**Product**
A CNC gantry router with a vacuum table, for furniture and kitchen makers who cut nested parts from whole sheets. Today they saw, rout and bore on three machines and carry parts between them.

**What it must do**
- Take 5 x 12 ft sheets (1,524 x 3,658 mm) and cut over their whole area in one set-up.
- Take work 100 mm thick held 50 mm clear of the table, with bits up to 180 mm long below the spindle.
- Carry 400 kg of work.
- Hold and release the two halves of the table separately, so that one can be reloaded while the other is cut.
- Turn tools of up to 5 kg, and suitable cutters at 24,000 rpm. Change between at least six tools unattended.
- Bore rows of holes at the 32 mm furniture pitch without one stroke per hole.
- Rapid moves: 80 m/min lengthwise, 50 m/min across.
- Cut parts within 0.2 mm of size.

**Site**
- Floor space 8 x 5 m, including any protected zone for people.
- Mass up to 6 t.
- Dry hall with fine wood dust and chips.
- Supply: 480 V three-phase, 35 A, 17.5 kW; air at 7 bar; vacuum at -0.8 bar.
- Chips leave through the site's 200 mm roof duct.
- Control cabinet and vacuum pumps stand apart.

**Safety**
- The front stays open for loading. The customer fences the rear and both ends.
- Somebody walking in from the front at 1.6 m/s must find the machine at rest.
- Stop functions to IEC 60204-1.

**Business**
- 80 machines a year.
- Build cost below $70,000, without cabinet and pumps. Processes and suppliers are open.

The designer's answer:

**What a 12 ft sheet and an open front ask for**

The spindle must pass every edge of a 3,658 x 1,524 sheet. I make the table 3,800 x 1,560 and the travels 4,650 and 1,900. Vertical travel is 300.

Cutting is the smaller load: 8 N m on a 16 mm cutter is 8 / 0.008 = 1,000 N. Acceleration is the larger one. I estimate the gantry with its head at 1,000 kg and plan for 6 m/s², so 6 kN. Stopping for a walker uses the same rate.

**Move the gantry, not the sheet**

A moving table under a fixed portal sweeps 2 x 3,800 = 7,600 mm, which leaves 400 of the 8 m for buffers and people. A moving gantry needs a bed of 5,750.

The bed is two welded box girders, about 300 wide and 625 high, on eight levelling screws at most 2.0 m apart. Half the gantry between two feet bends a girder by 5,000 x 1,995³ / (48 x 210,000 x 1.0 x 10⁹) = 0.004 mm. Filling the girders with concrete would damp them, but 1.9 m³ adds 4.6 t and breaks the 6 t limit. They stay hollow.

The X rails lie on the outer walls, under a steel canopy. On top they would stand beside the table, widen the bed and collect chips. Stainless strips cover the rail screws.

**Straight seats without a large milling machine**

Parts true to 0.2 mm need straight rails. Milling a 5.75 m weldment means transport and hours on a portal mill, and iron castings need patterns that 80 machines a year repay slowly. With the cost aim in view, I stress-relieve the weldments, straighten them to 1 mm and cast their seats in steel-filled epoxy against ground masters. The layer is 3 thick and takes up 1.5 either way. Rail and rack holes are drilled afterwards, from the cast shoulders.

**Driving 4.65 metres**

A 40 mm ball screw with 40 mm lead must turn at 2,000 rpm for 80 m/min, but over 4.9 m it whirls below 500. A rack has no such limit.

One rack drive would pull the gantry askew: 6 kN acting 0.84 m from the driven rack is 5.0 kN m, on blocks only 450 apart. So each leg has its own 2.8 kW servo, 10:1 gearbox and 30-tooth pinion, 200 mm a turn.

- Speed: 4,800 rpm / 10 x 0.2 m = 96 m/min.
- Steady force: 5.7 N m x 10 x 0.93 / 0.0318 m = 1.67 kN each. Peak is 4.9 kN, so 9.8 kN for the pair.
- Need: with the rotors, which I estimate to count as 470 kg, 1,470 x 6 = 8.8 kN. With the head at one end, the nearer drive's share is about 5.4 kN, 0.5 over its peak; the stiff gantry passes that on to the other drive.
- Gearbox: 170 N m at peak, against 180.
- Blocks, with the head at midspan: the beam's middle is 0.88 m above the rack, so 6,000 x 0.88 / (2 x 0.45) = 5.9 kN from acceleration, plus about 2.5 kN of weight, against 49.5 kN.

The head uses the same drive, which keeps one set of spares. It moves at 60 m/min.

**Beam and head**

The beam is a 300 x 280 x 10 hollow section on two welded box legs. With 275 kg of head at midspan it sags 2,700 x 1,977³ / (48 x 210,000 x 1.39 x 10⁸) = 0.015 mm. A 200 x 200 x 8 tube would sag 0.055, over a quarter of the tolerance.

The head's back is a 25.4 mm aluminium plate on four size 25 blocks. It carries two separate vertical slides, 330 apart: one for the router spindle, one for seven drills at 32 mm. A single slide would drag the drills down beside every cut. Each slide has a 25 x 10 ball screw, a 1 kW servo and a 24:36 belt: 3.2 x 1.5 x 2π / 0.01 x 0.85 = 2.6 kN, for about 60 kg. The 4 N m brake holds 3.8 kN at the screw.

**Tools that travel along**

From the far end of the travel, a tool rack at the bed's end would cost at least 4.65 / 1.6 = 2.9 s each way. The eight-place magazine therefore rides on the rear leg, and the spindle slides holders into acetal forks. Spindle, drill block and magazine drive are bought complete. A length probe stands to the left of the table.

**A table that is also the pipework**

Eight 100 x 200 x 8 tubes bridge the girders and double as vacuum ducts. If one took all 400 kg at mid-gap, it would sag 0.02 mm. Eight phenolic plates, 40 thick, lie on them, with grooves that run on from plate to plate. Two foam cords across the middle shut them between the halves. Each half has its own manifold, latching valve, vacuum switch and gauge. Pods 50 high lift work for edge cuts, and ten pop-up pins locate it.

**Chips**

Brush hoods surround the router and the drills. Dampers shut the idle branch, and both lead to one 200 mm pipe. Two layers of slit cloth close the sides of the guarded space.

**Stopping before the walker arrives**

With 40 ms of delay, the gantry stops in 0.04 + 1.6 / 6 = 0.31 s, in which a walker covers 0.5 m. His first step may land well inside the edge of the safety mats, so ISO 13855 asks for 1,200 + 1,600 x 0.31 = 1,696 mm of mat before the guard. The mats begin at 1,700, which gives 1,700 / 1,600 = 1.06 s. If they began at 1,145, a first step more than 0.65 m inside their edge would be too late.

A runaway at full speed carries ½ x 1,000 x 1.6² = 1,280 J even without its rotors, too much for two rubber cones. Limit switches therefore open 301 mm before the X buffers and 131 before the Y buffers, and braking resistors work without the amplifiers. Whether these stop the axes in that distance isn't shown; the speed left at the buffers is to be worked out. The price of the switches is a slow zone of 18 m/min toward each end.

**Cables**

The thickest trunk is 22 mm and needs 7.5 diameters, or 165 mm. The X chain's 200 mm radius leaves 189 on its inner side. It runs behind the rear guard, clear of the motor. A second chain serves the head, and two small ones serve the slides.

**How it goes together**

The welded bed gets its seats, paint and vacuum parts, then rails and racks. Legs go on the blocks and the beam on the legs. It is squared, grouted and dowelled. Drives, carriage, slides and units follow, then table plates, guards and the X chain. The finished machine skims its own table, and the two foam cords are then glued into their grooves. Slotted flanges set the pinions' mesh. Every block and ball nut is greased by hand, which is cheaper than central lubrication but depends on the user.

**Check against the brief**

- Sheet size: met. The spindle passes the front stops by 28, less a 3 mm margin before the buffer, so cutters over 50 mm need the work set back to trim its front edge. The middle drill ends 33 short of the table's rear edge but reaches all of a sheet laid at the front stops.
- Thick work: met; a 180 mm bit clears the pods by 132 mm, and the head's back plate clears them by 122.
- 400 kg: met; one table tube alone would take it with 0.02 mm of sag.
- Separate halves: holding is met, as a foam cord on each side of the table's middle shuts the grooves that run on from one half to the other. Reloading during a cut is missed: with the router at the middle line, the guard stands 46 mm from the right-hand mat zone. That is too near a loader, and the 1,696 mm that a walker needs would put him 400 past the table's end. The guard is that far from his zone only with the router 1,696 - 46 = 1,650 mm back from the middle line. So while somebody loads, the controller holds the gantry to 15 m/min over the whole other half. It must also stop at a touch, for which it needs 0.25 x 0.04 + 0.25² / (2 x 6) = 0.015 m. The switching bumpers for this are to be worked out: on the left the legs stand 185 mm ahead of the guard, so bumpers on the guard alone would come too late.
- Tools: met on number, with eight places for six, and on speed, as the spindle is rated at 24,000 rpm. The forks hold 5 kg: 5 x 6 = 30 N against 65. Whether the spindle may turn 5 kg isn't shown; its maker must state the limit.
- 32 mm rows: met across the table, with up to seven holes a stroke; missed along it, where each hole needs its own. The drill block needs a second row, set lengthwise; its weight and hood are to be worked out.
- Rapids: 96 m/min lengthwise, met but for the slow run beside a loader. Across, 60 m/min, but missed at the edges: the router slows moving forward over the front 91 mm of the table, and the middle drill moving back over the rear 161. A cure takes a longer beam, which would push the front guard and the mats 91 mm outward on a floor that is already full; can the buyer live with the slow strips?
- 0.2 mm: to be tested. Gearbox play of 3 arcmin gives 0.03 mm.
- Floor space: met as drawn; 7.2 x about 4.93 m with mats and hose. Hung 120 mm further back, the hose would make it about 5.05 m, 50 mm too much. Its bulge is to be measured; 75 mm are left for it.
- Mass: met, at an estimated 5,134 kg.
- Supply: voltage, air and vacuum are met: the cabinet takes 480 V, the air is regulated to 6 of its 7 bar, and the vacuum switches are set to -0.4 of the -0.8 bar. The 35 A and the 17.5 kW are to be tested: spindle and axis motors alone are rated at 17.9 kW, so they must not all run at full power at once. The controller in the cabinet holds the total draw to 17.5 kW, which may cost acceleration.
- Chips and dust: the 200 mm duct connection is met; the air speed and the guides' sealing are to be tested.
- Open front: met.
- Walker: for the gantry, not shown yet: 1,700 mm of mat before the guard against 1,696 leave only 4, on an assumed delay of 40 ms. The stop is to be measured: for every 10 ms that it takes beyond 0.31 s, the mats must grow by 16 mm, out of the 75 left for the hose. Missed for the spindle and the drills, which may take 6 s to run down behind the guard. Its cloth strips part for the work, and so for a hand. Stiff slats in upright guides must hang beside them, held just above the work, and drop onto it at every stop; their fall, and a loader's reach under them over thick work, are to be tested. May tools still turn behind them? The buyer must say.
- Stop functions: to be tested on installation.
- Cost: not costed; the parts and hours must be summed against $70,000. At 80 a year, the ground masters have 365 / 80 = 4.6 days a machine; whether casting and curing fit is to be worked out. Cast seats, sawn and laser-cut steel, ducts in the table tubes and one drive for three places help to keep the cost down.

**Open points**

The model that follows doesn't have the touch stop, the slats or the second drill row yet.

- Release waits for these three, the hose's measured bulge, the measured stop, the speed at the buffers, the spindle's tool limit, the casting time, the costing and the buyer's answers.
- What the power limit costs in acceleration can wait until installation.

design.py (build123d, millimetres) builds the pieces and their assembly, and ends with product, the parts list, where each made piece names the folder of its shop programs. Its other words: bodies: what moves as one, the first standing still; joins: how the copies of a body hold; joints: a tree, each at 0 in the pose drawn; stops: copies that meet at the end of a range; couples: gears, screws, belts and cables; cables: drawn only; order: each copy with the way it comes from, and how far; show: about six seconds of the product at work; stands: false if it is held, hung or bolted down; mounted: what a wall, door or bench holds; limbs: a latch, tab or flap that bends as part of its piece; carries: the load of its use; yearly: how many are made in a year; spec: the ratings, loads, sizes and flows of such a product; drives: what moves each axis; tools: tool points with their payload; tolerances: datums, sizes and fits that matter, by piece. Part 1 of 6:

FILE: design.py
"""Moving-gantry nesting router with a grid vacuum table.

X runs along the bed, Y across it and Z up; the origin is on the floor under the table's middle."""

import functools
import itertools
import math

from build123d import *


# ---------------------------------------------------------------- stock and standards
GAUGE_14, GAUGE_12, GAUGE_10 = 1.9, 2.66, 3.42
PLATE_5, PLATE_6, PLATE_8, PLATE_10, PLATE_13, PLATE_16, PLATE_19, PLATE_25 = 4.76, 6.35, 7.94, 9.53, 12.7, 15.88, 19.05, 25.4
SHEET_BEND_R, PLATE_BEND_R = 3, 8
# The shop has no portal mill. Bed, legs and beam are stress-relieved and straightened to 1 mm; their seats and shoulders are then cast in steel-filled epoxy
# against ground masters, which are set parallel within 0.02
FACING, SHOULDER = 3, 3  # the facing takes up 1.5 either way
FLANGE_STOCK = 1  # milled off a small weldment's seat
REGISTER, REGISTER_PLAY = 2, 2  # a milled seat's depth, and the room beside a rail or block where it has no shoulder
LEAD_IN = 0.5
PITCH = {3: 0.5, 4: 0.7, 5: 0.8, 6: 1, 8: 1.25, 10: 1.5, 12: 1.75, 20: 2.5}
CLEAR = {3: 3.4, 4: 4.5, 5: 5.5, 6: 6.6, 8: 9, 10: 11, 12: 13.5}
COUNTERBORE = {6: 11, 8: 15, 10: 17.5}
CAP_HEAD = {3: (5.5, 2.5), 4: (7, 3), 5: (8.5, 4), 6: (10, 5), 8: (13, 6), 10: (16, 8), 12: (18, 10)}  # ISO 4762: head, key
BUTTON_HEAD = {6: (10.5, 3.3, 4), 8: (14, 4.4, 5)}  # ISO 7380: head, height, key
WASHER = {6: (18, 1.6), 8: (16, 1.6), 10: (20, 2)}  # ISO 10673, 300 HV, captive on its screw: outside, thickness
CLINCH_NUT = {4: (5.4, 7.9, 2), 6: (8.7, 11, 4)}  # hole, body, height
RIVET_NUT = {6: (9, 3, 11.2), 8: (11, 5, 15.5)}  # hole, wall, length as set
NIPPLE = (7, 3)  # funnel grease nipple, DIN 3405: across, high
# Profile rails and their blocks, ISO 12090-1
RAIL = {35: dict(width=34, height=29, pitch=80, hole=9, bore=14, sink=12, top=55, gap=7.5, block=70, length=112, steel=80, holes=50, thread=8, deep=12, strip=26),
        25: dict(width=23, height=22, pitch=60, hole=7, bore=11, sink=9, top=40, gap=5.5, block=48, length=84, steel=58, holes=35, thread=6, deep=8, strip=17)}
X_RAIL, SMALL_RAIL = RAIL[35], RAIL[25]
RACK_W, RACK_BACK, RACK_LINE, RACK_PITCH, RACK_SINK = 24, 9, 13, 125, 7  # back and pitch line, from the screws' line
PINION_TURN = 200  # module 2, 30 helical teeth
PINION_R = PINION_TURN / math.tau
GEARBOX_RATIO = 10
FELT_RATIO, MESH_GAP = 30 / 24, 0.3  # a felt pinion of 24 teeth greases each pinion
FELT_X = -PINION_R * (1 + 1 / FELT_RATIO)
# The way that a screw's head or a hole's mouth looks
UP, DOWN, FRONT, REAR, RIGHT, LEFT = (0, 0, 0), (180, 0, 0), (90, 0, 0), (-90, 0, 0), (0, 90, 0), (0, -90, 0)
BOTH = (-1, 1)


def row(count, pitch, middle=0):
    return [middle + (k - (count - 1) / 2) * pitch for k in range(count)]


def rail_holes(rail, length):
    return row((length - 20) // rail["pitch"] + 1, rail["pitch"])


def seat_edges(middles, width):
    """The seats of a pair of rails or blocks: the second lies against its far edge, and the first is set parallel to it."""
    return [(at - width / 2 - REGISTER_PLAY, at + width / 2 + play) for at, play in zip(middles, (REGISTER_PLAY, 0))]


# ---------------------------------------------------------------- bed
BED_L, BED_W, BED_X, BED_LOW, BED_TOP = 5750, 1600, -360, 55, 680
BED_H = BED_TOP - BED_LOW
GIRDER_IN, GIRDER_TOP_T, GIRDER_FLOOR_T = 280, 15, 10
GIRDER_Y = BED_W / 2 - PLATE_10 - GIRDER_IN / 2
BED_GAP = 2 * (GIRDER_Y - GIRDER_IN / 2 - PLATE_8)  # between the girders
RIB_H, RIB_WINDOW = BED_H - GIRDER_TOP_T - GIRDER_FLOOR_T, (140, 380)
RIB_Z = BED_LOW + GIRDER_FLOOR_T + RIB_H / 2
RIB_X = [-2600, -1800, -1180, -590, 0, 500, 1180, 1900]
CROSS_TUBE, CROSS_X = (200, 200, 8, 16), row(5, 1040, 330)  # hollow sections: width, height, wall, corner
STATION_TUBE, STATION_X = (300, 200, 10, 20), -2235
BULKHEAD_H, LOOM_Y, LOOM_Z, LOOM_WINDOW = 295, 310, 400, (180, 200)
ARCH_X, ARCH_W, ARCH_H, ARCH_R = [-1272, 723], 136, 107, 50
LEAD_SLOT, LEAD_SLOT_X, LEAD_Z = (340, 70), 995, 115  # lets the pedal leads into the girder
HATCHES = [(x, 470) for x in row(4, 590)] + [(1530, 605)]  # middle, length
HATCH_Z, HATCH_H, HATCH_RIM = 275, 196, 18
ROUND_COVER_X, ROUND_COVER_Z, ROUND_COVER_D, LIFTING_HOLE = [-2090, -1530], 283, 115, 100
FOOT, FOOT_Y, END_FOOT_X, JACK_Y, END_JACK_X = (260, 200), 770, [-3160, 2390], -66, 100
PAD_D, PAD_H, PAD_CUP_D, PAD_CUP = 100, 22, 21, 4
PAD_ANCHORS, ANCHOR_SINK, ANCHOR_WAY = row(2, 72), 9, 26  # the anchors are drilled and set through the foot plates
JACK_L = 90
POST_D, POST_H, POST_AT, POST_BORE, POST_THREAD, PROBE_H = 90, 145, (15, -440), 45, 22, 80  # the length probe on it takes tools from 85 long
PICKUP_AT, PICKUP_TUBE, PICKUP_H, PICKUP_PLATE, PICKUP_POST_X = (-2065, -650), (30, 70, 3, 4), 310, (120, 90), -98  # loads the magazine with tools to 125 across

# ---------------------------------------------------------------- X guideway: origin on the wall's face at the rail's middle
RAIL_Z = 542
GUIDE_SEAT, GUIDE_SEAT_Z = (20, 130), -40
SEAT_T = GUIDE_SEAT[0] + FACING
CANOPY = (40, 80, 8, 10)
CANOPY_Z = BED_TOP - RAIL_Z - CANOPY[1] / 2
X_RAIL_L, X_RACK_Z = 5720, -86
X_RACK_HOLES = row(46, RACK_PITCH, 20)
X_RACK_JOINTS, RACK_PINS = row(5, 1000, -230), row(2, 60)
GUIDE_LAND = (X_RACK_Z + RACK_BACK, -X_RAIL["width"] / 2)  # the rail lies on this land, and the rack's back under it
CANOPY_SCREW_X, WALL_SCREW_X, WALL_SCREW_Z = [-140, 555], [140, 190, 1445], 80
BUFFER_BLOCK, BUFFER_X, BUFFER_SINK = (190, 80, 72), 2805, 10
BUFFER_HOLES = [(x, -BUFFER_BLOCK[1] / 2, z) for x in row(3, 58, -5) for z in row(2, 38)]
CONE_D, CONE_L = 72, 95

# ---------------------------------------------------------------- table
TABLE_L, TABLE_W, GRID_T = 3800, 1560, 40
TABLE_TUBE, SIDE_BAR_T = (100, 200, 8, 16), 10  # the tubes are the vacuum ducts too
TABLE_H = TABLE_TUBE[1]
TABLE_BED = BED_TOP + TABLE_H
TABLE_TOP = TABLE_BED + FACING + GRID_T
GRID_L, GRID_W = TABLE_L / 4, TABLE_W / 2  # eight plates that fit the router's table
GRID_JOINT, GROOVES, GROOVE_W, GROOVE_DEEP, CROSS_GROOVE_DEEP = 0.1, (30, 25), 6.35, 6, 5.7
PITCH_X, PITCH_Y = GRID_L / GROOVES[0], GRID_W / GROOVES[1]  # the grooves run on from plate to plate, across sealed joints
GROOVES_X, GROOVES_Y = row(GROOVES[0], PITCH_X), row(GROOVES[1], PITCH_Y)
GRID_BEARERS = row(2, GRID_L / 2)
GRID_PORTS = [(x, y) for x in GRID_BEARERS for y in row(2, 12 * PITCH_Y)]
GRID_SCREWS = [(x + PITCH_X / 2, y) for x in GRID_BEARERS for y in row(4, 7 * PITCH_Y)]
PORT_D, PORT_SEAL, PORT_SEAL_DEEP, GRID_SINK, GRID_HOLE = 20, (24, 3), 2.4, 19, 7
RUBBER_GRIP, PLUG_GRIP = 0.5, 0.2  # by which a rubber bush and a port plug are larger than their holes
WASHER_BORE = 19  # for the grid screws' washers
TABLE_TUBE_X = [x + dx for x in row(4, GRID_L) for dx in GRID_BEARERS]
TUBE_PORTS, TUBE_SCREWS = ([(side * (x - GRID_BEARERS[1]), side * (y - GRID_W / 2)) for side in BOTH for x, y in pattern if x > 0]
                           for pattern in (GRID_PORTS, GRID_SCREWS))
TABLE_TUBE_L = TABLE_W - 2 * SIDE_BAR_T
TABLE_MID = (BED_TOP + TABLE_BED) / 2
LEDGE, APRON_BAR, APRON_T = (70, 40, 6), (40, 20), GAUGE_10
APRON_Y = -TABLE_W / 2 - LEDGE[0]
APRON_UPPER, APRON_UPPER_Z = [312, 818, 1334, 1838], 857
APRON_LOWER, APRON_LOWER_Z = [20, 890, 1795], BED_TOP + APRON_BAR[1] / 2
GAUGE_X, GAUGE_Z, GAUGE_D, GAUGE_BEZEL, GAUGE_CIRCLE = 204, 750, 63, 85, 75
GAUGE_HOLES = [(GAUGE_CIRCLE / 2 * math.cos(math.radians(a)), GAUGE_CIRCLE / 2 * math.sin(math.radians(a))) for a in (90, 210, 330)]
SELECTOR_AT, PANEL_HOLE = (1675, 760), 22.5  # IEC 60947-5-1 mounting hole
STOP_X, STOP_Y, END_STOP_X, END_STOP_Y = [-1790, -1334, -312, 312, 1334, 1790], -802, 1925, 690
STOP_D, STOP_NOSE, STOP_BODY, STOP_STROKE, END_LEDGE_X = 20, 36, 32, 110, 1882
STOP_BODY_L = STOP_STROKE + 41
MANIFOLD, MANIFOLD_L, MANIFOLD_Y, DUCT_HOLE = (120, 120, 6, 12), 1660, 90, 50
ELBOW_X, ELBOW_DROP, VALVE_FLANGE, VALVE_SEAL = 520, 120, 12, (60, 3)
ELBOW_HOLES = [(x, y) for x in row(2, 90) for y in row(2, 84)]
VALVE_X, VALVE_SOCKET, SWITCH_X, VALVE_POT_X = CROSS_X[-1] + PLATE_10 / 2, 25, 45, 120  # the valves stand in the bed's open right end
VALVE_HOLES, VALVE_NECK, VALVE_POT, VALVE_OUTLET = [(y, z) for y in row(2, 136) for z in row(2, 80)], 80, 110, (215, 0, -70)
SWITCH_H, VALVE_COIL = 55, (VALVE_POT_X + 25, 0, -145)
PIPE_D, PIPE_WALL, PIPE_L = 63, 3, 1872  # a pipe has room to grow in its valve's socket
PIPE_Z = BED_TOP - MANIFOLD[1] - ELBOW_DROP
POD, POD_X, POD_Y = (120, 200, 50), [k * PITCH_X for k in (29, 35, 42, 48, 57)], GROOVES_Y[3] - GRID_W / 2
POD_LUG = (GROOVE_W - 0.25, 20, 5)  # four lugs key a pod to the grooves
CORD, CORD_RING = (6.6, 8), (3 * PITCH_X, 6 * PITCH_Y)  # a foam gasket in the grooves under each pod
STILE = (1190, 225, 22)
STILE_X, STILE_Y = END_STOP_X - (STOP_D + STILE[0]) / 2, STOP_Y + (STOP_D + STILE[1]) / 2  # it lies at the stops

# ---------------------------------------------------------------- legs: origin over the pinion at the rail's height
GANTRY_X = -2710
LEG_IN, LEG_OUT = BED_W / 2 + SEAT_T + X_RAIL["top"], 1090
LEG_FACE = LEG_IN + FACING + PLATE_16  # the leg plate's outer face
LEG_CORE = LEG_OUT - LEG_FACE - PLATE_10  # between the two plates
LEG_Y = LEG_OUT - PLATE_10 - LEG_CORE / 2
LEG_TOP, LEG_FLOOR, LEG_LOW, LEG_BACK, LEG_TOE, LEG_STRIKE = 643, 38, -305, -240, 310, -250
STRIKE_PAD, STRIKE_Z = (10, 60, 60), 93  # meets a buffer cone
BUFFER_TIP = BUFFER_X - BUFFER_BLOCK[0] / 2 - CONE_L - STRIKE_PAD[0]
X_RANGE = (BED_X - BUFFER_TIP - GANTRY_X - LEG_STRIKE, BED_X + BUFFER_TIP - GANTRY_X - LEG_TOE)
LEG_CAP_T, BEAM_PAD, BEAM_PAD_T = PLATE_16, (240, 170), PLATE_10
LEG_NECK = LEG_TOP - BEAM_PAD_T - FACING - LEG_CAP_T
LEG_FRONT = [(54, LEG_NECK), (108, 398), (260, 160), (LEG_TOE, 133), (LEG_TOE, LEG_FLOOR)]
LEG_SKIRT = [(LEG_TOE, -165), (175, LEG_LOW), (-220, LEG_LOW), (-300, -205), (-300, 50), (LEG_STRIKE, 50), (LEG_STRIKE, 150), (LEG_BACK, 170)]
LEG_HEEL = [(LEG_BACK, LEG_FLOOR), (LEG_BACK, 18), (-325, 18), (-325, 133), (-290, 140), (LEG_BACK, 205)]
X_BLOCKS = [-200, 250]
X_BLOCK_SEAT = (90, 100)
X_BLOCK_HOLES = [(x, z) for middle in X_BLOCKS for x in row(2, X_RAIL["holes"], middle) for z in row(2, X_RAIL["holes"])]
LEG_HATCH, LEG_HATCH_AT, LEG_HATCH_HOLES = 110, (64, 167), [(-43, -43), (43, 43)]

# ---------------------------------------------------------------- rack drive: origin on the gearbox's face, the motor toward +z
FLANGE, FLANGE_SLOT, GEARBOX_PILOT, GEARBOX_WAY, GEARBOX_SINK = (210, 130), 4, 80, 86, 9
FLANGE_HOLES = [(x, y) for x in row(2, 176) for y in row(2, 90)]
GEARBOX_HOLES = [(x, y) for x in row(2, 96) for y in row(2, 96)]
GEARBOX_L, PINION_END, PINION_W, PINION_BORE = 117, -88, 26, 25
AXIS_SERVO = dict(size=130, length=200, pilot=110, holes=102.5, shaft=24, reach=50, rotor=76)  # 130 frame, bolt circle 145
Z_SERVO = dict(size=90, length=215, pilot=80, holes=70.7, shaft=19, reach=53, rotor=50)  # IEC 72 flange F100
SERVO_FLANGE, SERVO_PLUG = 12, 20
CLAMP_D, CLAMP_SCREW = 58, (-8, 19, GEARBOX_L - 16)  # the gearbox's slit hub on the motor's shaft
PINION_Z = X_RACK_Z - RACK_LINE - PINION_R
DRIVE_Y = LEG_FACE + PLATE_16
DRIVE_RISE = DRIVE_Y - BED_W / 2 - SEAT_T  # from the rack's seat to the gearbox's face

# ---------------------------------------------------------------- beam: origin at its middle
BEAM, BEAM_X = (300, 280, 10, 20), -2810
BEAM_Z = RAIL_Z + LEG_TOP + BEAM[1] / 2
BEAM_L = 2 * (LEG_OUT - PLATE_10)
BEAM_WINDOW, BEAM_WINDOWS, BEAM_END_SCREW = 92, [(18, z) for z in row(2, 124)], (100, 80)
SLING_Y, SLING_Z, SLING_D = 893, 22, 40  # the beam is lifted by these holes
BEAM_BOLTS = [(x, y) for x in (-95, 65) for y in row(2, 116)]  # about the leg's middle
BEAM_DOWELS, DOWEL_L, DOWEL_TIGHT, DOWEL_FREE = [-95, 65], 24, 9.97, 10.03
LEG_CABLE_X, FLOOR_CABLE_X, CABLE_WAY, ACCESS_D = -15, AXIS_SERVO["size"] / 2 + SERVO_PLUG, 40, 25
Y_SEAT, Y_RAIL_Z, Y_RAIL_L = (15, 40), row(2, 210), 2340
Y_SEAT_FACE, Y_SEAT_EDGE = BEAM[0] / 2 + Y_SEAT[0] + FACING, BEAM[1] / 2 - BEAM[3] - Y_RAIL_Z[1]
Y_SEAT_SPAN = (Y_SEAT_EDGE - Y_SEAT[1], Y_SEAT_EDGE)
Y_RACK_SEAT, Y_RACK_LAND, Y_RACK_X, Y_RACK_L = (40, 12), 6, 118, 2125
Y_RACK_SPAN = (RACK_BACK + Y_RACK_LAND - Y_RACK_SEAT[0], RACK_BACK + Y_RACK_LAND)
Y_RACK_HOLES, Y_RACK_JOINTS = row(17, RACK_PITCH), row(2, 1000, RACK_PITCH / 2)
Y_RACK_Z = BEAM[1] / 2 + Y_RACK_SEAT[1] + FACING
Y_PINION_X = Y_RACK_X - RACK_LINE - PINION_R
Y_RANGE, PICK_Y = (-1840, 60), 50  # the spindle passes the front stops' line by 28; for larger cutters the work is set back from the stops
LUG, LUG_FOOT, LUG_X, Y_BUFFER = (30, 100), (110, 40), 18, (40, 30)
HANGER, HANGER_X, INNER_CURTAIN_L = (40, 40, 6), 130, 1740
CURTAIN_T, CURTAIN_LOW, CURTAIN_STRIP, CURTAIN_SLIT, CURTAIN_BAR, CURTAIN_PITCH = 2, TABLE_TOP + 3, 50, 2, (4, 30), 120

# ---------------------------------------------------------------- guard: origin at the middle of an end frame's face
GUARD_L, GUARD_H, GUARD_X, GUARD_Y, GUARD_Z = 1050, 1200, -2325, 1305, 1055
WINDOW, PANE, PANE_T, PANE_HOLE, WINDOW_BAR = (840, 1000), (1010, 1060), 6, 13, (30, 8, 960)
POST_W = (GUARD_L - WINDOW[0]) / 2
LID_EDGE = 9  # no wider than frame and pane, so that the head has the Y buffer's stroke
WINDOW_SCREW_X, WINDOW_SCREW_Z = 485, row(3, 445)
ARM, ARM_START, ARM_END = (140, 50, 5, 10), 115, 885  # from the leg's origin
POST_Y = LEG_FACE + ARM[0]
ARM_Z, ARM_SCREW_X = (ARM[1] - GUARD_H) / 2, [440, 475]
PANEL_X, PANEL_LOW, PANEL_TOP = -1812, 1205, 1652
PANEL_RAIL, PANEL_DROP, PANEL_END_T, PANEL_SCREW_Z = (20, 80, 3, 4), 45, 12, row(3, 140, 1410)
PANEL_FRAME_X = PANEL_X - GAUGE_12 - PANEL_RAIL[0] / 2
OUTER_CURTAIN_L = 1900
HEAD_NOTCH = (45, 82)  # in the left post's wall, for the head's box at the end of its travel
CHUTE_SLOPE, CHUTE_START = 33, (18, -505)
CHUTE_EDGE = [(340, 155), (-86, 232), (-290, 212)]  # the crowned back edge, up the slope
BAY, BAY_Z = (570, 250, 560), 900  # houses the magazine
PUMP_Y, PUMP_Z, PUMP_HOLES = 1220, 960, row(2, 90)

# ---------------------------------------------------------------- head: origin on the carriage's back, level with the beam's middle
HEAD_X, HEAD_Y = BEAM_X + Y_SEAT_FACE + SMALL_RAIL["top"] - REGISTER, 855
CARRIAGE_W, CARRIAGE_LOW, CARRIAGE_TOP = 580, -230, 550
CHAIN_NOTCH = (160, 75)  # the Z chains dip into it
Y_BLOCKS = [(y, z) for y in row(2, 250) for z in Y_RAIL_Z]
Y_BLOCK_HOLES = [(y, z) for a, b in Y_BLOCKS for y in row(2, SMALL_RAIL["holes"], a) for z in row(2, SMALL_RAIL["holes"], b)]
Y_BLOCK_SEATS = seat_edges(Y_RAIL_Z, SMALL_RAIL["block"])
CARRIAGE_GRIP, BLOCK_GRIP, BRACKET_GRIP = 15, 18, 14  # plate under the heads of the Y blocks', the Z blocks' and the bracket's screws
Y_DRIVE_X, Y_DRIVE_Z = BEAM_X + Y_PINION_X - HEAD_X, Y_RACK_Z + DRIVE_RISE
Y_BRACKET_L, Y_BRACKET_Z = 245, Y_DRIVE_Z - PLATE_16 - PLATE_19 / 2
Y_BRACKET_CORNER = 15  # clears the guard's post as the buffer gives
Y_FOOT_T, Y_FOOT_H, Y_FOOT_ROWS = 20 - FLANGE_STOCK, 100, row(2, 76)
Y_BRACKET_HOLES, Y_BRACKET_DOWELS = [(y, z) for y in row(4, 38) for z in Y_FOOT_ROWS], list(zip(row(2, 76), Y_FOOT_ROWS))
CHEEK_BACK, CHEEK_FRONT, CHEEK_LOW, CROWN_LOW, CROWN_TOP, CROWN_END = -22, 110, 125, 570, 690, 720
CHEEK_SCREW_Z, COVER_SCREW_Z, COVER_SCREW_X = [195, 387], [258, 387], -12
CROWN_TUBE = (50, 90, 3, 6)  # stiffens each cheek, and stands on the carriage's top edge
CROWN_Y, CROWN_HOLES = (CARRIAGE_W - CROWN_TUBE[0]) / 2, row(2, 22)
PLENUM_BACK, DUCT_X, DUCT_D, COLLAR_L, COLLAR_WALL, DUST_PIPE_L = 445, 580, 200, 50, 2, 590
COVER_LOW, COVER_TOP, COVER_KNEE, COVER_BACK, COVER_WINDOW = 244, 670, -155, -235, (60, 230)
TOWER_TUBE, TOWER_X, TOWER_Y, TOWER_H, TOWER_LEAN, TOWER_SPAN = (70, 30, 3, 4), 68, -65, 415, 8, 360
TOWER_BAR_L, TOWER_HOLES = 340, row(2, 240)
TOWER_FOOT_X, TOWER_ARM_Y = 260, [-255, 144]  # the foot stands clear of the Z chains
PLATFORM, PLATFORM_X = (430, 420, 18), 175
PLATFORM_Y, PLATFORM_Z = -105, CROWN_TOP + TOWER_H + TOWER_TUBE[1]
TIMBER, UPRIGHT_H, UPRIGHT_X, SADDLE_Z, TIMBER_SCREWS = (115, 38), 540, 208, 312, row(2, 60)

# ---------------------------------------------------------------- Z unit: origin at the carriage's top front edge
UNIT_Y = 165  # the drill unit stands in front of the head's middle, the router behind it
Z_RANGE = (-295, 5)
Z_RAIL_Y, Z_RAIL_Z, Z_RAIL_L = row(2, 160), -445, 660
Z_RAIL_SEATS, Z_SEAT_L, SEAT_CORNER = seat_edges(Z_RAIL_Y, SMALL_RAIL["width"]), Z_RAIL_L + 20, 7
Z_BLOCKS = [(y, z) for y in Z_RAIL_Y for z in (-425, -175)]
Z_BLOCK_HOLES = [(y, z) for a, b in Z_BLOCKS for y in row(2, SMALL_RAIL["holes"], a) for z in row(2, SMALL_RAIL["holes"], b)]
SLIDE_T, SLIDE_W, SLIDE_LOW, SLIDE_TOP, CHANNEL_W, CHANNEL_DEEP = 47, 220, -475, -60, 110, 27
SLIDE_BACK = SMALL_RAIL["top"] - REGISTER
Z_BLOCK_SEAT = [edges[k] for k, edges in enumerate(seat_edges(Z_RAIL_Y, SMALL_RAIL["block"]))]
SLIDE_FACE = SLIDE_BACK + SLIDE_T
UNIT_Z, UNIT_FOOT, UNIT_KEY, UNIT_KEY_SINK = -300, 20, (12, 8, 140), 5  # a DIN 6885 key squares spindle and drill block
UNIT_HOLES = [(y, z) for y in row(2, 170) for z in row(3, 70, UNIT_Z)]
SCREW_X, SCREW_D, SCREW_LEAD, SCREW_END = 33, 25, 10, -463
THRUST_BEARING, PINCH = (20, 47, 14), 0.4  # 7204; the pair stands proud of its housing, so that the cap clamps it
HOUSING, HOUSING_LIP_D, HOUSING_GRIP = (65, 136, 40), 39, 45
HOUSING_HOLES = [(y, z) for y in row(2, 114) for z in row(2, 20, -HOUSING[2] / 2)]
CAP, CAP_T, CAP_HOLES = (58, 72), PLATE_10, [(x, y) for x in row(2, 40) for y in row(2, 54)]
SPACER_D, SPACER_BORE, SPACER_L = 28, 20.2, 10
NUT_BRACKET, NUT_TOP, NUT_D, NUT_FLANGE, NUT_GRIP = (60, 104, 75), -65, 40, 12, 11  # DIN 69051 nut
NUT_LOW = NUT_TOP - NUT_BRACKET[2]
NUT_NIPPLE_X, GREASE_WAY, GREASE_WAY_DEEP = 26, 3, 14  # from the bracket's top to the port in the nut's body
NUT_HOLES = [(25.5 * math.sin(math.radians(a)), 25.5 * math.cos(math.radians(a))) for a in (0, 45, 135, 180, 225, 315)]
NUT_BRACKET_HOLES = [(y, z) for y in row(2, 82) for z in row(2, 45, (NUT_TOP + NUT_LOW) / 2)]
Z_BUFFER, Z_BUFFER_Y = (20, 20), row(2, 84)
STOP_BLOCK, STOP_BLOCK_HOLES, NUT_WAY = (45, 104, 35), row(2, 56), (64, 12)  # the nut dips into the notch as the buffers give
STOP_BLOCK_TOP = NUT_LOW + Z_RANGE[0] - Z_BUFFER[1]
STOP_SCREW_Z = -(STOP_BLOCK[2] + NUT_WAY[1]) / 2
BELT_PITCH, BELT_W, BELT_CENTRES, MOTOR_TEETH, SCREW_TEETH, PULLEY_Z, SCREW_STUB = 5, 15, 149.7, 24, 36, 25, 17
Z_MOTOR_X = SCREW_X - BELT_CENTRES
MOTOR_PLATE, MOTOR_PLATE_HOLES, MOTOR_PLATE_SLOT = (172, 116), row(2, 80), 3
SPINDLE_X, SPINDLE_BODY, NOSE_Z, BODY_LOW, BODY_TOP, TOOL_L = 175, 140, -590, -395, -105, 125
DRILL_Y, DRILL_BOX_LOW, DRILL_GEAR_TOP, DRILL_TIP, DRILL_STROKE = row(7, 32), -500, -405, -630, 50
HOOD_BACK, HOOD_END, HOOD_W, HOOD_H, DRILL_HOOD_H, HOOD_TOP, HOOD_STROKE = 92, 660, 250, 110, 80, -405, 100
# The hood's weight tilts its cylinder by 5 N m and the suction by 10 the other way; both guide rods keep their whole 180 in the body, so a bush bears 60 N
LIFT_BODY, LIFT_FOOT, LIFT_TOP, LIFT_BORE, LIFT_ROD, LIFT_GUIDE, LIFT_PLATE = (120, 54), 12, -215, 40, 16, 20, (118, 96, 10)
LIFT_X = SPINDLE_X + SPINDLE_BODY / 2 + LIFT_FOOT + LIFT_BODY[0] / 2
LIFT_GUIDES = [(x, 0, BODY_LOW) for x in row(2, 86, LIFT_X)]
LIFT_HOLES = [(y, z) for y in row(2, 76) for z in row(2, 130, UNIT_Z)]
HOOD_BAR, HOOD_BAR_X = (20, HOOD_W - 2 * GAUGE_14, 8), row(2, 90, LIFT_X)  # a hood hangs by two bars
HOOD_HOLES = [(x, y) for x in HOOD_BAR_X for y in row(2, 76)]
MOUTH_X, MOUTH_W, MOUTH_L, DRILL_MOUTH, DRILL_WAY, BRUSH_L = SPINDLE_X + 10, 170, 220, (100, 226), (30, 222), 75
BRUSH_HOLES, DRILL_BRUSH_HOLES = ([(x, y) for x in row(2, 136, MOUTH_X) for y in row(2, span)] for span in (206, 156))
COLLAR_X, DROP_HOSE_Z, DROP_HOSE_L, CUFF_Z, CUFF_L = DUCT_X - PLATE_25, -32, 320, 15, 40
DAMPER_FLANGE, DAMPER_L, DAMPER_Z, DAMPER_DRIVE = (220, 3), 72, -16, (45, 150)  # a damper shuts the idle unit's branch
DAMPER_HOLES = [(x, y) for x in row(2, 184) for y in row(2, 184)]

# ---------------------------------------------------------------- magazine: origin on its axis, under the shelf
TOOL_PLACES, TOOL_CIRCLE = 8, 400  # for bits to 200 long, which clear the shelf by 15, and cutter heads to 125 across and 125 long
MAGAZINE_X, MAGAZINE_Y, MAGAZINE_Z = HEAD_X + PLATE_25 + SPINDLE_X, HEAD_Y + UNIT_Y + PICK_Y + TOOL_CIRCLE / 2, 830
SHELF = [(-330, LEG_OUT - MAGAZINE_Y), (-210, LEG_OUT - MAGAZINE_Y), (65, -65), (65, 65), (-65, 65)]
INDEXER_NECK, INDEXER_HOLES = 70, [(x, y) for x in row(2, 74) for y in row(2, 74)]
HUB_Z, HUB_D, HUB_L, HUB_PILOT, HUB_PILOT_L, HUB_BORE, HUB_KEY, HUB_KEYWAY = 166, 80, 35, 40, 8, 20, 6, 2.8
HUB_HOLES = [(x, y) for x in row(2, 42) for y in row(2, 42)]
DISC_Z, TOOL_WAY = HUB_Z + HUB_L, 66  # the disc reaches under the forks, and is notched for the holders
HSK_GROOVE_Z, HSK_ROOT, HSK_ROOT_W, HSK_MOUTH_W = -18, 55, 3.75, 6.75  # HSK-F63, DIN 69893-6: the gripper groove, from the face that seats
HSK_FLANK = math.tan(math.radians(60 / 2))
FORK_T, FORK_W, FORK_BACK, FORK_TIP, FORK_LAND = 12, 85, -72, 32, 2
FORK_BEVEL = (FORK_T - FORK_LAND) / 2 / HSK_FLANK
FINGER_W, FINGER_SLOT, FINGER_ROOT, FINGER_PRELOAD = 9.5, (36, 10), -46, 0.3
FORK_THROAT, FORK_RAMP = 23.5, 8  # half the opening, level with the tool's axis, and the lead-in's angle
FORK_HOLES = [(-58, y) for y in row(2, 36)]

# ---------------------------------------------------------------- limit switches: origin on the sensing face, the lead toward +z
# X and Y each carry two switches in line, the braking room apart. At either end a steel cam opens first one and then both
X_BRAKING, Y_BRAKING, CAM_LEAD = 300, 130, 1  # the second switch opens just before the buffers touch
LIMIT_D, LIMIT_L, LIMIT_GLAND, LIMIT_NUT = 18, 72, (8, 6), (24, 4)  # M18 x 1 barrel, IEC 60947-5-2
LIMIT_GAP, LIMIT_HOLE, LIMIT_SLOT = 4, 19, 10  # two nuts set a switch's gap, and its slot the point where it opens
CAM_BAR, X_CAM_L, Y_CAM_L = 25, X_BRAKING + 80, Y_BRAKING + 25  # a cam still covers both switches as the buffers give
SWITCH_BAR, SWITCH_BAR_X = (370, PLATE_8, 60), -20  # under the rear leg plate
X_LIMITS, X_LIMIT_Z = row(2, X_BRAKING), LEG_LOW - SWITCH_BAR[2] / 2
Y_LIMITS, Y_LIMIT_X = row(2, Y_BRAKING), -223  # in the Y drive bracket, behind the gearbox
LIMIT_LEAD_D, X_LIMIT_PLUGS, Y_LIMIT_PLUGS = 5, [(-55, -15), (-20, 5)], [(y, 12) for y in Y_LIMITS]  # on the gantry's and the head's box

# ---------------------------------------------------------------- cable chains, boxes, mats
CHAIN, SMALL_CHAIN, CHAIN_WALL, LINK = (130, 50), (60, 44), 6, 62  # width, height
TROUGH = (138, 40, 3)
X_CHAIN_Y = GUARD_Y + 20 + CHAIN[0] / 2  # the loop runs behind the rear X motor and the guard, under the magazine's bay
X_CHAIN_R, X_CHAIN_BEND, X_CHAIN_RUNS = 200, -500, (2400, 2450)
X_TROUGH_L, X_TROUGH_X = 4900, -500
TROUGH_BRACKET, TROUGH_BRACKET_L, TROUGH_BRACKET_X = (70, 30, 3, 4), 765, row(5, 1080, -570)
X_CHAIN_Z = BED_LOW + TROUGH[2] + CHAIN[1] / 2 + X_CHAIN_R
CHAIN_ARM, CHAIN_ARM_X = (80, 565, 15), -200
Y_CHAIN_X, Y_CHAIN_R, Y_CHAIN_BEND, Y_CHAIN_RUNS = -2925, 235, -390, (840, 1200)
Y_TROUGH_L, Y_TROUGH_Y = 1340, -220
# An angle carries the Y chain's lower run on behind the guard; the last 160 to the bend's foremost place stand free on the links' own stops
Y_TAIL, Y_TAIL_L = (80, *TROUGH[1:]), 260
Y_TAIL_AT = (Y_CHAIN_X + TROUGH[0] / 2, Y_TROUGH_Y - (Y_TROUGH_L + Y_TAIL_L) / 2)
Y_CHAIN_Z = BEAM_Z + BEAM[1] / 2 + TROUGH[2] + CHAIN[1] / 2 + Y_CHAIN_R
Z_CHAIN_X, Z_CHAIN_Y, Z_CHAIN_Z, Z_CHAIN_R = 55, 132, 195, 110  # on the Z unit, toward the head's middle
CHAIN_END_HOLES, CHAIN_END_IN = row(2, 40), 40  # for a long chain's end link
CHAIN_BAR, CHAIN_BAR_X, CHAIN_BAR_Y = (20, 248, 20), -89, 50  # across both motor plates, for the Z chains' fixed ends
Z_CHAIN_FOOT = [Z_CHAIN_X + Z_CHAIN_R + dx for dx in row(2, 64)]
Z_BRACKET, Z_BRACKET_HOLES = (45, 210, 70, 163), [(65, 78), (65, 100)]
BOX, BOX_WALL, PARTITION_Z, TERMINALS_Z = (150, 270, 350), 2, -96, 110
BOX_HOLES = [(y, z) for y in row(2, 90) for z in row(2, 160)]
LID_HOLES = [(y, z) for y in row(2, BOX[1] - 20) for z in row(2, BOX[2] - 20)]
GANTRY_BOX_AT = (950, 20)  # on the beam's back
HEAD_BOX_Z = Y_CHAIN_Z + Y_CHAIN_R - CHAIN[1] / 2 - BOX[2] / 2 - BEAM_Z
TRUNKS = [(22, -44, "orange"), (18, -18, "orange"), (14, 4, "green"), (12, 22, "grey"), (12, 40, "blue")]  # across, place in the chain, sheath
SLIDE_LEADS = [(16, -15, -205, "blue"), (14, 2, -165, "orange"), (9, 16, -125, "green")]  # the same, with the socket's height on the unit
# The sockets stand staggered, with room for their coupling nuts and for fingers
TRUNK_ROWS, BOTTOM_ROWS, FRONT_ROWS, SLIDE_ROWS = [85, 35, -15, -60, -135], [-125, -80, -45, -125, -80], [-90, -45, 0, -45, 0], [-135, -68, 12]
BOTTOM_Y = 35  # the middle of the trunks' sockets under the gantry's box
BEAM_LEADS = [(-50, 0), (LEG_Y - GANTRY_BOX_AT[0], -15), (80, -85)]  # to the front X motor, the rear one and the magazine
FIELD_LEADS, LEAD_Y, SOCKET_L, SOCKET_WAY = row(11, 16, LOOM_Z - 8), 91, 15, 32
BED_EARTH, BEAM_EARTH, HEAD_EARTH, EARTH_STUD_L = (0, -240), (-200, -80), (-108, -28), 16  # from the middles of the boxes
BOARD, BOARD_T, BOARD_Z, BOARD_HOLES, BOARD_POST = (100, 80), 1.6, 0, [(x, y) for x in row(2, 90) for y in row(2, 70)], 10
BOARD_PLUGS, ISLAND_Z, ISLAND_HOLES = 32, -135, row(2, 120)
MAT_T, MAT_W, MAT_Y, MAT_X, MAT_L, END_MAT_L, MAT_EDGE, MAT_JOINT = 14, 2055, -1977.5, -125, 990, 840, 62, 32  # they begin 1700 before the guard
MIDDLE_ZONE, END_ZONE = 1.5 * MAT_L, 2 * MAT_L + END_MAT_L
PEDALS = [(-865, -935, -90), (1322, -935, 0)]  # place and heading
HOSE_D, HOSE_BORE, HOSE_RIB, HOSE_PITCH = 207, 199.6, 4.5, 40
HOSE_WAY = [(-2110, 690, 2825), (-2397, 690, 2926), (-2740, 730, 2690), (-3000, 900, 2240), (-3190, 1060, 1950), (-3330, 1280, 1690),
            (-3360, 1600, 1790), (-3150, 1690, 2110), (-2730, 1690, 2430), (-2425, 1690, 2840), (-2210, 1690, 3220)]
ROOF_DUCT = (-1580, 1690, 5150)


# ================================================================ features
def block(x0, x1, y0, y1, z0, z1, mode=Mode.ADD):
    with Locations(((x0 + x1) / 2, (y0 + y1) / 2, (z0 + z1) / 2)):
        Box(abs(x1 - x0), abs(y1 - y0), abs(z1 - z0), mode=mode)


def bosses(points, facing, d, height):
    with Locations(*[Location(p, facing) for p in points]):
        Cylinder(d / 2, height, align=(Align.CENTER, Align.CENTER, Align.MIN))


def holes(points, facing, d, depth):
    with Locations(*[Location(p, facing) for p in points]):
        Cylinder(d / 2, depth, align=(Align.CENTER, Align.CENTER, Align.MAX), mode=Mode.SUBTRACT)


def blind_threads(points, facing, size, depth):
    """Tapped holes, drilled three pitches deeper than their thread."""
    holes(points, facing, size, depth)
    holes(points, facing, round(size - PITCH[size], 1), depth + 3 * PITCH[size])


def counterbores(points, facing, size, sink, depth):
    holes(points, facing, CLEAR[size], depth)
    holes(points, facing, COUNTERBORE[size], sink)


def pierce(points, d):
    """Round holes in the open sketch."""
    with Locations(*points):
        Circle(d / 2, mode=Mode.SUBTRACT)


def windows(points, width, height, corner):
    """Round-cornered openings in the open sketch."""
    with Locations(*points):
        RectangleRounded(width, height, corner, mode=Mode.SUBTRACT)


def outline(points, mode=Mode.ADD):
    """A polygon in the open sketch, whichever way round its corners are listed."""
    area = sum(a[0] * b[1] - a[1] * b[0] for a, b in zip(points, [*points[1:], points[0]]))
    Polygon(*(points if area > 0 else points[::-1]), align=None, mode=mode)


def turned(profile, at=(0, 0, 0), mode=Mode.ADD):
    """Revolves (radius, z) about an upright axis."""
    with BuildSketch(Plane(at, (1, 0, 0), (0, -1, 0))) as half:
        outline(profile)
    revolve(half.sketch, Axis(at, (0, 0, 1)), mode=mode)


def hollow_section(plane, size, length):
    width, height, wall, corner = size
    with BuildSketch(plane) as section:
        RectangleRounded(width, height, corner)
        RectangleRounded(width - 2 * wall, height - 2 * wall, corner - wall, mode=Mode.SUBTRACT)
    extrude(section.sketch, length / 2, both=True)


def open_section(plane, points, length):
    with BuildSketch(plane) as section:
        outline(points)
    extrude(section.sketch, length / 2, both=True)


def hanging_angle(size, side):
    """An angle with its corner at the origin, one leg level toward that side and the other hanging down."""
    width, height, wall = size
    return [(0, 0), (side * width, 0), (side * width, -wall), (side * wall, -wall), (side * wall, -height), (0, -height)]


def folded(plane, points, thickness, radius, length):
    """Sheet bent along a line of corners; the metal lies to the left of the line."""
    line = [Vector(p) for p in points]
    ways = [(b - a).normalized() for a, b in zip(line, line[1:])]
    lefts = [Vector(-w.Y, w.X) for w in ways]
    mitres = [lefts[0], *((a + b) / (1 + a.dot(b)) for a, b in zip(lefts, lefts[1:])), lefts[-1]]
    other = [p + m * thickness for p, m in zip(line, mitres)]
    with BuildSketch(plane) as section:
        outline([(p.X, p.Y) for p in line + other[::-1]])
        for a, b, first, second in zip(ways, ways[1:], line[1:], other[1:]):
            outer, inner = (first, second) if a.cross(b).Z > 0 else (second, first)
            for corner, r in ((inner, radius), (outer, radius + thickness)):
                fillet(section.vertices().sort_by_distance(corner)[0], r)
    extrude(section.sketch, length / 2, both=True)


def keyseat(shaft, z, width, length, depth):
    """A seat for a DIN 6885 key on the +x side of an upright shaft."""
    with BuildSketch(Plane.YZ.offset(shaft / 2 - depth)) as seat:
        with Locations((0, z)):
            SlotOverall(length, width, rotation=90)
    extrude(seat.sketch, width, mode=Mode.SUBTRACT)


def round_tube(d, wall, length):
    with BuildPart() as tube:
        with BuildSketch():
            Circle(d / 2)
            Circle(d / 2 - wall, mode=Mode.SUBTRACT)
        extrude(amount=length)
    return tube.part


# ================================================================ bed
def hatch_holes(length, x=0, z=0):
    return [(a, b) for a in row(2, length - 2 * HATCH_RIM, x) for b in row(2, HATCH_H - 2 * HATCH_RIM, z)]


def front_wall(side):
    # Each long wall is two sheets that fit the laser, butt-welded and ground flush
    with BuildPart() as wall:
        with BuildSketch(Plane.XZ):
            with Locations((BED_X + side * BED_L / 4, BED_H / 2)):
                Rectangle(BED_L / 2, BED_H)
            windows([(x, 0) for x in ARCH_X], ARCH_W, 2 * ARCH_H, ARCH_R)
            pierce([(x, ROUND_COVER_Z - BED_LOW) for x in ROUND_COVER_X], LIFTING_HOLE)
            pierce([(x, WALL_SCREW_Z - BED_LOW) for x in WALL_SCREW_X], 6)
            for x, length in HATCHES:
                windows([(x, HATCH_Z - BED_LOW)], length - 4 * HATCH_RIM, HATCH_H - 4 * HATCH_RIM, 20)
                pierce(hatch_holes(length, x, HATCH_Z - BED_LOW), 6)
        extrude(amount=-PLATE_10)
    return wall.part


def make_front_wall_left():
    return front_wall(-1)


def make_front_wall_right():
    return front_wall(1)


def make_rear_wall():
    with BuildPart() as wall:
        Box(BED_L / 2, PLATE_10, BED_H)
    return wall.part


def make_inner_wall():
    with BuildPart() as wall:
        with BuildSketch(Plane.XZ):
            Rectangle(BED_L / 2, BED_H, align=Align.MIN)
            windows([(LEAD_SLOT_X, LEAD_Z - BED_LOW)], *LEAD_SLOT, 30)
        extrude(amount=PLATE_8 / 2, both=True)
    return wall.part


def make_girder_top():
    with BuildPart() as flat:
        Box(BED_L, GIRDER_IN, GIRDER_TOP_T)
    return flat.part

def make_girder_floor():
    with BuildPart() as flat:
        Box(BED_L, GIRDER_IN, GIRDER_FLOOR_T)
    return flat.part


def make_girder_rib():
    with BuildPart() as rib:
        with BuildSketch(Plane.YZ):
            Rectangle(GIRDER_IN, RIB_H)
            windows([(0, 0)], *RIB_WINDOW, 50)
        extrude(amount=PLATE_10 / 2, both=True)
    return rib.part


def make_girder_end():
    with BuildPart() as plate:
        with BuildSketch(Plane.YZ):
            Rectangle(GIRDER_IN, RIB_H)
            pierce(BOX_HOLES, 6)  # the connection box goes on the corner nearest the cabinet
            pierce([BED_EARTH], 6)
        extrude(amount=PLATE_10 / 2, both=True)
    return plate.part


def make_cross_tube():
    with BuildPart() as tube:
        hollow_section(Plane.XZ, CROSS_TUBE, BED_GAP)
        holes([(0, 0, -CROSS_TUBE[1] / 2)], DOWN, 7, CROSS_TUBE[2])  # vent for welding
    return tube.part


def make_station_tube():
    with BuildPart() as tube:
        hollow_section(Plane.XZ, STATION_TUBE, BED_GAP)
        holes([(*POST_AT, STATION_TUBE[1] / 2)], UP, 10, STATION_TUBE[2])
    return tube.part


def make_bulkhead():
    low = BED_LOW + CROSS_TUBE[1]
    with BuildPart() as plate:
        with BuildSketch(Plane.YZ):
            Rectangle(BED_GAP, BULKHEAD_H, align=(Align.CENTER, Align.MIN))
            pierce([(side * MANIFOLD_Y, PIPE_Z - low) for side in BOTH], PIPE_D + 3)
            pierce([(side * MANIFOLD_Y + y, PIPE_Z - low + z) for side in BOTH for y, z in VALVE_HOLES], 6)
            windows([(side * LOOM_Y, LOOM_Z - low) for side in BOTH], *LOOM_WINDOW, 40)
        extrude(amount=PLATE_10 / 2, both=True)
    return plate.part


def foot_plate(jack_x):
    with BuildPart() as plate:
        with BuildSketch():
            RectangleRounded(*FOOT, 10)
            pierce([(jack_x, JACK_Y)], 20)
            pierce([(jack_x + x, JACK_Y) for x in PAD_ANCHORS], ANCHOR_WAY)
        extrude(amount=PLATE_25 / 2, both=True)
    return plate.part


def make_foot_plate():
    return foot_plate(0)


def make_end_foot_plate():
    return foot_plate(END_JACK_X)


def make_floor_pad():
    with BuildPart() as pad:
        turned([(0, 0), (PAD_D / 2, 0), (PAD_D / 2, PAD_H - 2), (PAD_D / 2 - 2, PAD_H), (0, PAD_H)])
        holes([(0, 0, PAD_H)], UP, PAD_CUP_D, PAD_CUP)
        counterbores([(x, 0, PAD_H) for x in PAD_ANCHORS], UP, 8, ANCHOR_SINK, PAD_H)
    return pad.part


def make_guide_seat():
    thick = GUIDE_SEAT[0]
    with BuildPart() as seat:
        block(*row(2, BED_L), -thick, 0, *row(2, GUIDE_SEAT[1], GUIDE_SEAT_Z))
        holes([(x, -thick, 0) for x in rail_holes(X_RAIL, X_RAIL_L)], FRONT, 8, thick)
        holes([(x, -thick, X_RACK_Z) for x in X_RACK_HOLES], FRONT, 6, thick)
    return seat.part


def make_guide_facing():
    with BuildPart() as layer:
        block(*row(2, BED_L), -SEAT_T, -GUIDE_SEAT[0], *row(2, GUIDE_SEAT[1], GUIDE_SEAT_Z))
        block(*row(2, BED_L), -SEAT_T - SHOULDER, -SEAT_T, *GUIDE_LAND)
        holes([(x, -SEAT_T, 0) for x in rail_holes(X_RAIL, X_RAIL_L)], FRONT, CLEAR[8], FACING)
        holes([(x, -SEAT_T, X_RACK_Z) for x in X_RACK_HOLES], FRONT, CLEAR[6], FACING)
    return layer.part


def make_canopy():
    with BuildPart() as tube:
        hollow_section(Plane.YZ, CANOPY, BED_L)
        holes([(side * (BUFFER_X + x), -CANOPY[0] / 2, z) for side in BOTH for x, _, z in BUFFER_HOLES], FRONT, 8, CANOPY[2])
        holes([(x, -CANOPY[0] / 2, 0) for x in CANOPY_SCREW_X], FRONT, 6, CANOPY[2])
    return tube.part


def make_buffer_block():
    with BuildPart() as part:
        Box(*BUFFER_BLOCK)
        counterbores(BUFFER_HOLES, FRONT, 8, BUFFER_SINK, BUFFER_BLOCK[1])
        blind_threads([(-BUFFER_BLOCK[0] / 2, 0, 0)], LEFT, 12, 26)
    return part.part


def limit_cam(length):
    with BuildPart() as bar:
        Box(length, CAM_BAR, CAM_BAR, align=(Align.CENTER, Align.CENTER, Align.MIN))
    return bar.part


def make_x_limit_cam():
    return limit_cam(X_CAM_L)


def hatch(length):
    with BuildPart() as cover:
        with BuildSketch(Plane.XZ):
            RectangleRounded(length, HATCH_H, 4)
            pierce(hatch_holes(length), 7)
        extrude(amount=GAUGE_14)
    return cover.part


def make_hatch():
    return hatch(HATCHES[0][1])


def make_long_hatch():
    return hatch(HATCHES[-1][1])


def make_probe_post():
    with BuildPart() as post:
        turned([(0, 0), (POST_D / 2, 0), (POST_D / 2, POST_H - 2), (POST_D / 2 - 2, POST_H), (0, POST_H)])
        counterbores([(0, 0, POST_H)], UP, 10, POST_BORE, POST_H)
        holes([(0, 0, POST_H)], UP, 20, POST_THREAD)
    return post.part


def make_pickup_post():
    with BuildPart() as tube:
        hollow_section(Plane.XY, PICKUP_TUBE, PICKUP_H)
    return tube.part


def make_pickup_plate():
    with BuildPart() as plate:
        with BuildSketch() as plan:
            Rectangle(*PICKUP_PLATE, align=(Align.MAX, Align.CENTER))
            fillet(plan.vertices(), 4)
            pierce([(0, 0)], TOOL_WAY)
            pierce(FORK_HOLES, 6)
        extrude(amount=PLATE_10)
    return plate.part


def make_trough_bracket():
    with BuildPart() as tube:
        hollow_section(Plane.XZ, TROUGH_BRACKET, TROUGH_BRACKET_L)
    return tube.part


def trough(plane, length, anchors):
    half, height, wall = TROUGH[0] / 2, TROUGH[1], TROUGH[2]
    with BuildPart() as channel:
        open_section(plane, [(-half, 0), (half, 0), (half, height), (half - wall, height), (half - wall, wall),
                             (wall - half, wall), (wall - half, height), (-half, height)], length)
        holes(anchors, DOWN, CLEAR[6], wall)
    return channel.part


def make_x_trough():
    return trough(Plane.YZ, X_TROUGH_L, [(X_CHAIN_BEND - X_CHAIN_RUNS[0] + CHAIN_END_IN + x - X_TROUGH_X, 0, 0) for x in CHAIN_END_HOLES])


# ================================================================ table
def make_table_tube():
    top, wall = TABLE_H / 2, TABLE_TUBE[2]
    with BuildPart() as tube:
        hollow_section(Plane.XZ, TABLE_TUBE, TABLE_TUBE_L)
        holes([(x, y, top) for x, y in TUBE_PORTS], UP, PORT_D, wall)
        holes([(x, y, top) for x, y in TUBE_SCREWS], UP, 6, wall)
        holes([(0, -MANIFOLD_Y, -top)], DOWN, DUCT_HOLE, wall)
    return tube.part


def make_table_facing():
    """One plane over tubes and side bars, for the grid plates and their port seals."""
    with BuildPart() as layer:
        with BuildSketch():
            with Locations(*[(0, y) for y in row(2, TABLE_W - SIDE_BAR_T)]):
                Rectangle(TABLE_L, SIDE_BAR_T)
            with Locations(*[(x, 0) for x in TABLE_TUBE_X]):
                Rectangle(TABLE_TUBE[0] - 2 * TABLE_TUBE[3], TABLE_W)
                pierce(TUBE_PORTS, PORT_D)
                pierce(TUBE_SCREWS, CLEAR[6])
        extrude(amount=FACING)
    return layer.part


def make_rear_side_bar():
    with BuildPart() as bar:
        Box(TABLE_L, SIDE_BAR_T, TABLE_H)
    return bar.part


def make_front_side_bar():
    with BuildPart() as bar:
        Box(TABLE_L, SIDE_BAR_T, TABLE_H)
        holes([(side * GAUGE_X, -SIDE_BAR_T / 2, GAUGE_Z - TABLE_MID) for side in BOTH], FRONT, 10, SIDE_BAR_T)
    return bar.part


def make_front_ledge():
    with BuildPart() as angle:
        open_section(Plane.YZ, hanging_angle(LEDGE, 1), TABLE_L)
        holes([(x, STOP_Y - APRON_Y, 0) for x in STOP_X], UP, STOP_NOSE, LEDGE[2])
        holes([(side * x, 0, APRON_UPPER_Z - TABLE_BED) for side in BOTH for x in APRON_UPPER], FRONT, 6, LEDGE[2])
    return angle.part


def make_end_ledge():
    with BuildPart() as angle:
        open_section(Plane.XZ, hanging_angle(LEDGE, 1), TABLE_TUBE_L)
        holes([(END_STOP_X - END_LEDGE_X, side * END_STOP_Y, 0) for side in BOTH], UP, STOP_NOSE, LEDGE[2])
    return angle.part


def make_end_apron():
    with BuildPart() as sheet:
        Box(GAUGE_12, TABLE_TUBE_L, TABLE_H, align=(Align.MAX, Align.CENTER, Align.MAX))
    return sheet.part


def make_apron_bar():
    with BuildPart() as bar:
        Box(TABLE_L, *APRON_BAR, align=(Align.CENTER, Align.MIN, Align.CENTER))
        blind_threads([(side * x, 0, 0) for side in BOTH for x in APRON_LOWER], FRONT, 6, 12)
    return bar.part


def apron(side):
    with BuildPart() as sheet:
        with BuildSketch(Plane.XZ):
            with Locations((side * TABLE_L / 4, 0)):
                RectangleRounded(TABLE_L / 2 - 2, TABLE_H, 2)
            pierce([(side * x, APRON_UPPER_Z - TABLE_MID) for x in APRON_UPPER], 7)
            pierce([(side * x, APRON_LOWER_Z - TABLE_MID) for x in APRON_LOWER], 7)
            with Locations((side * GAUGE_X, GAUGE_Z - TABLE_MID)):
                pierce([(0, 0)], GAUGE_D + 1)
                pierce(GAUGE_HOLES, 3)
            if side > 0:
                pierce([(SELECTOR_AT[0], SELECTOR_AT[1] - TABLE_MID)], PANEL_HOLE)
        extrude(amount=APRON_T)
    return sheet.part


def make_apron_left():
    return apron(-1)


def make_apron_right():
    return apron(1)
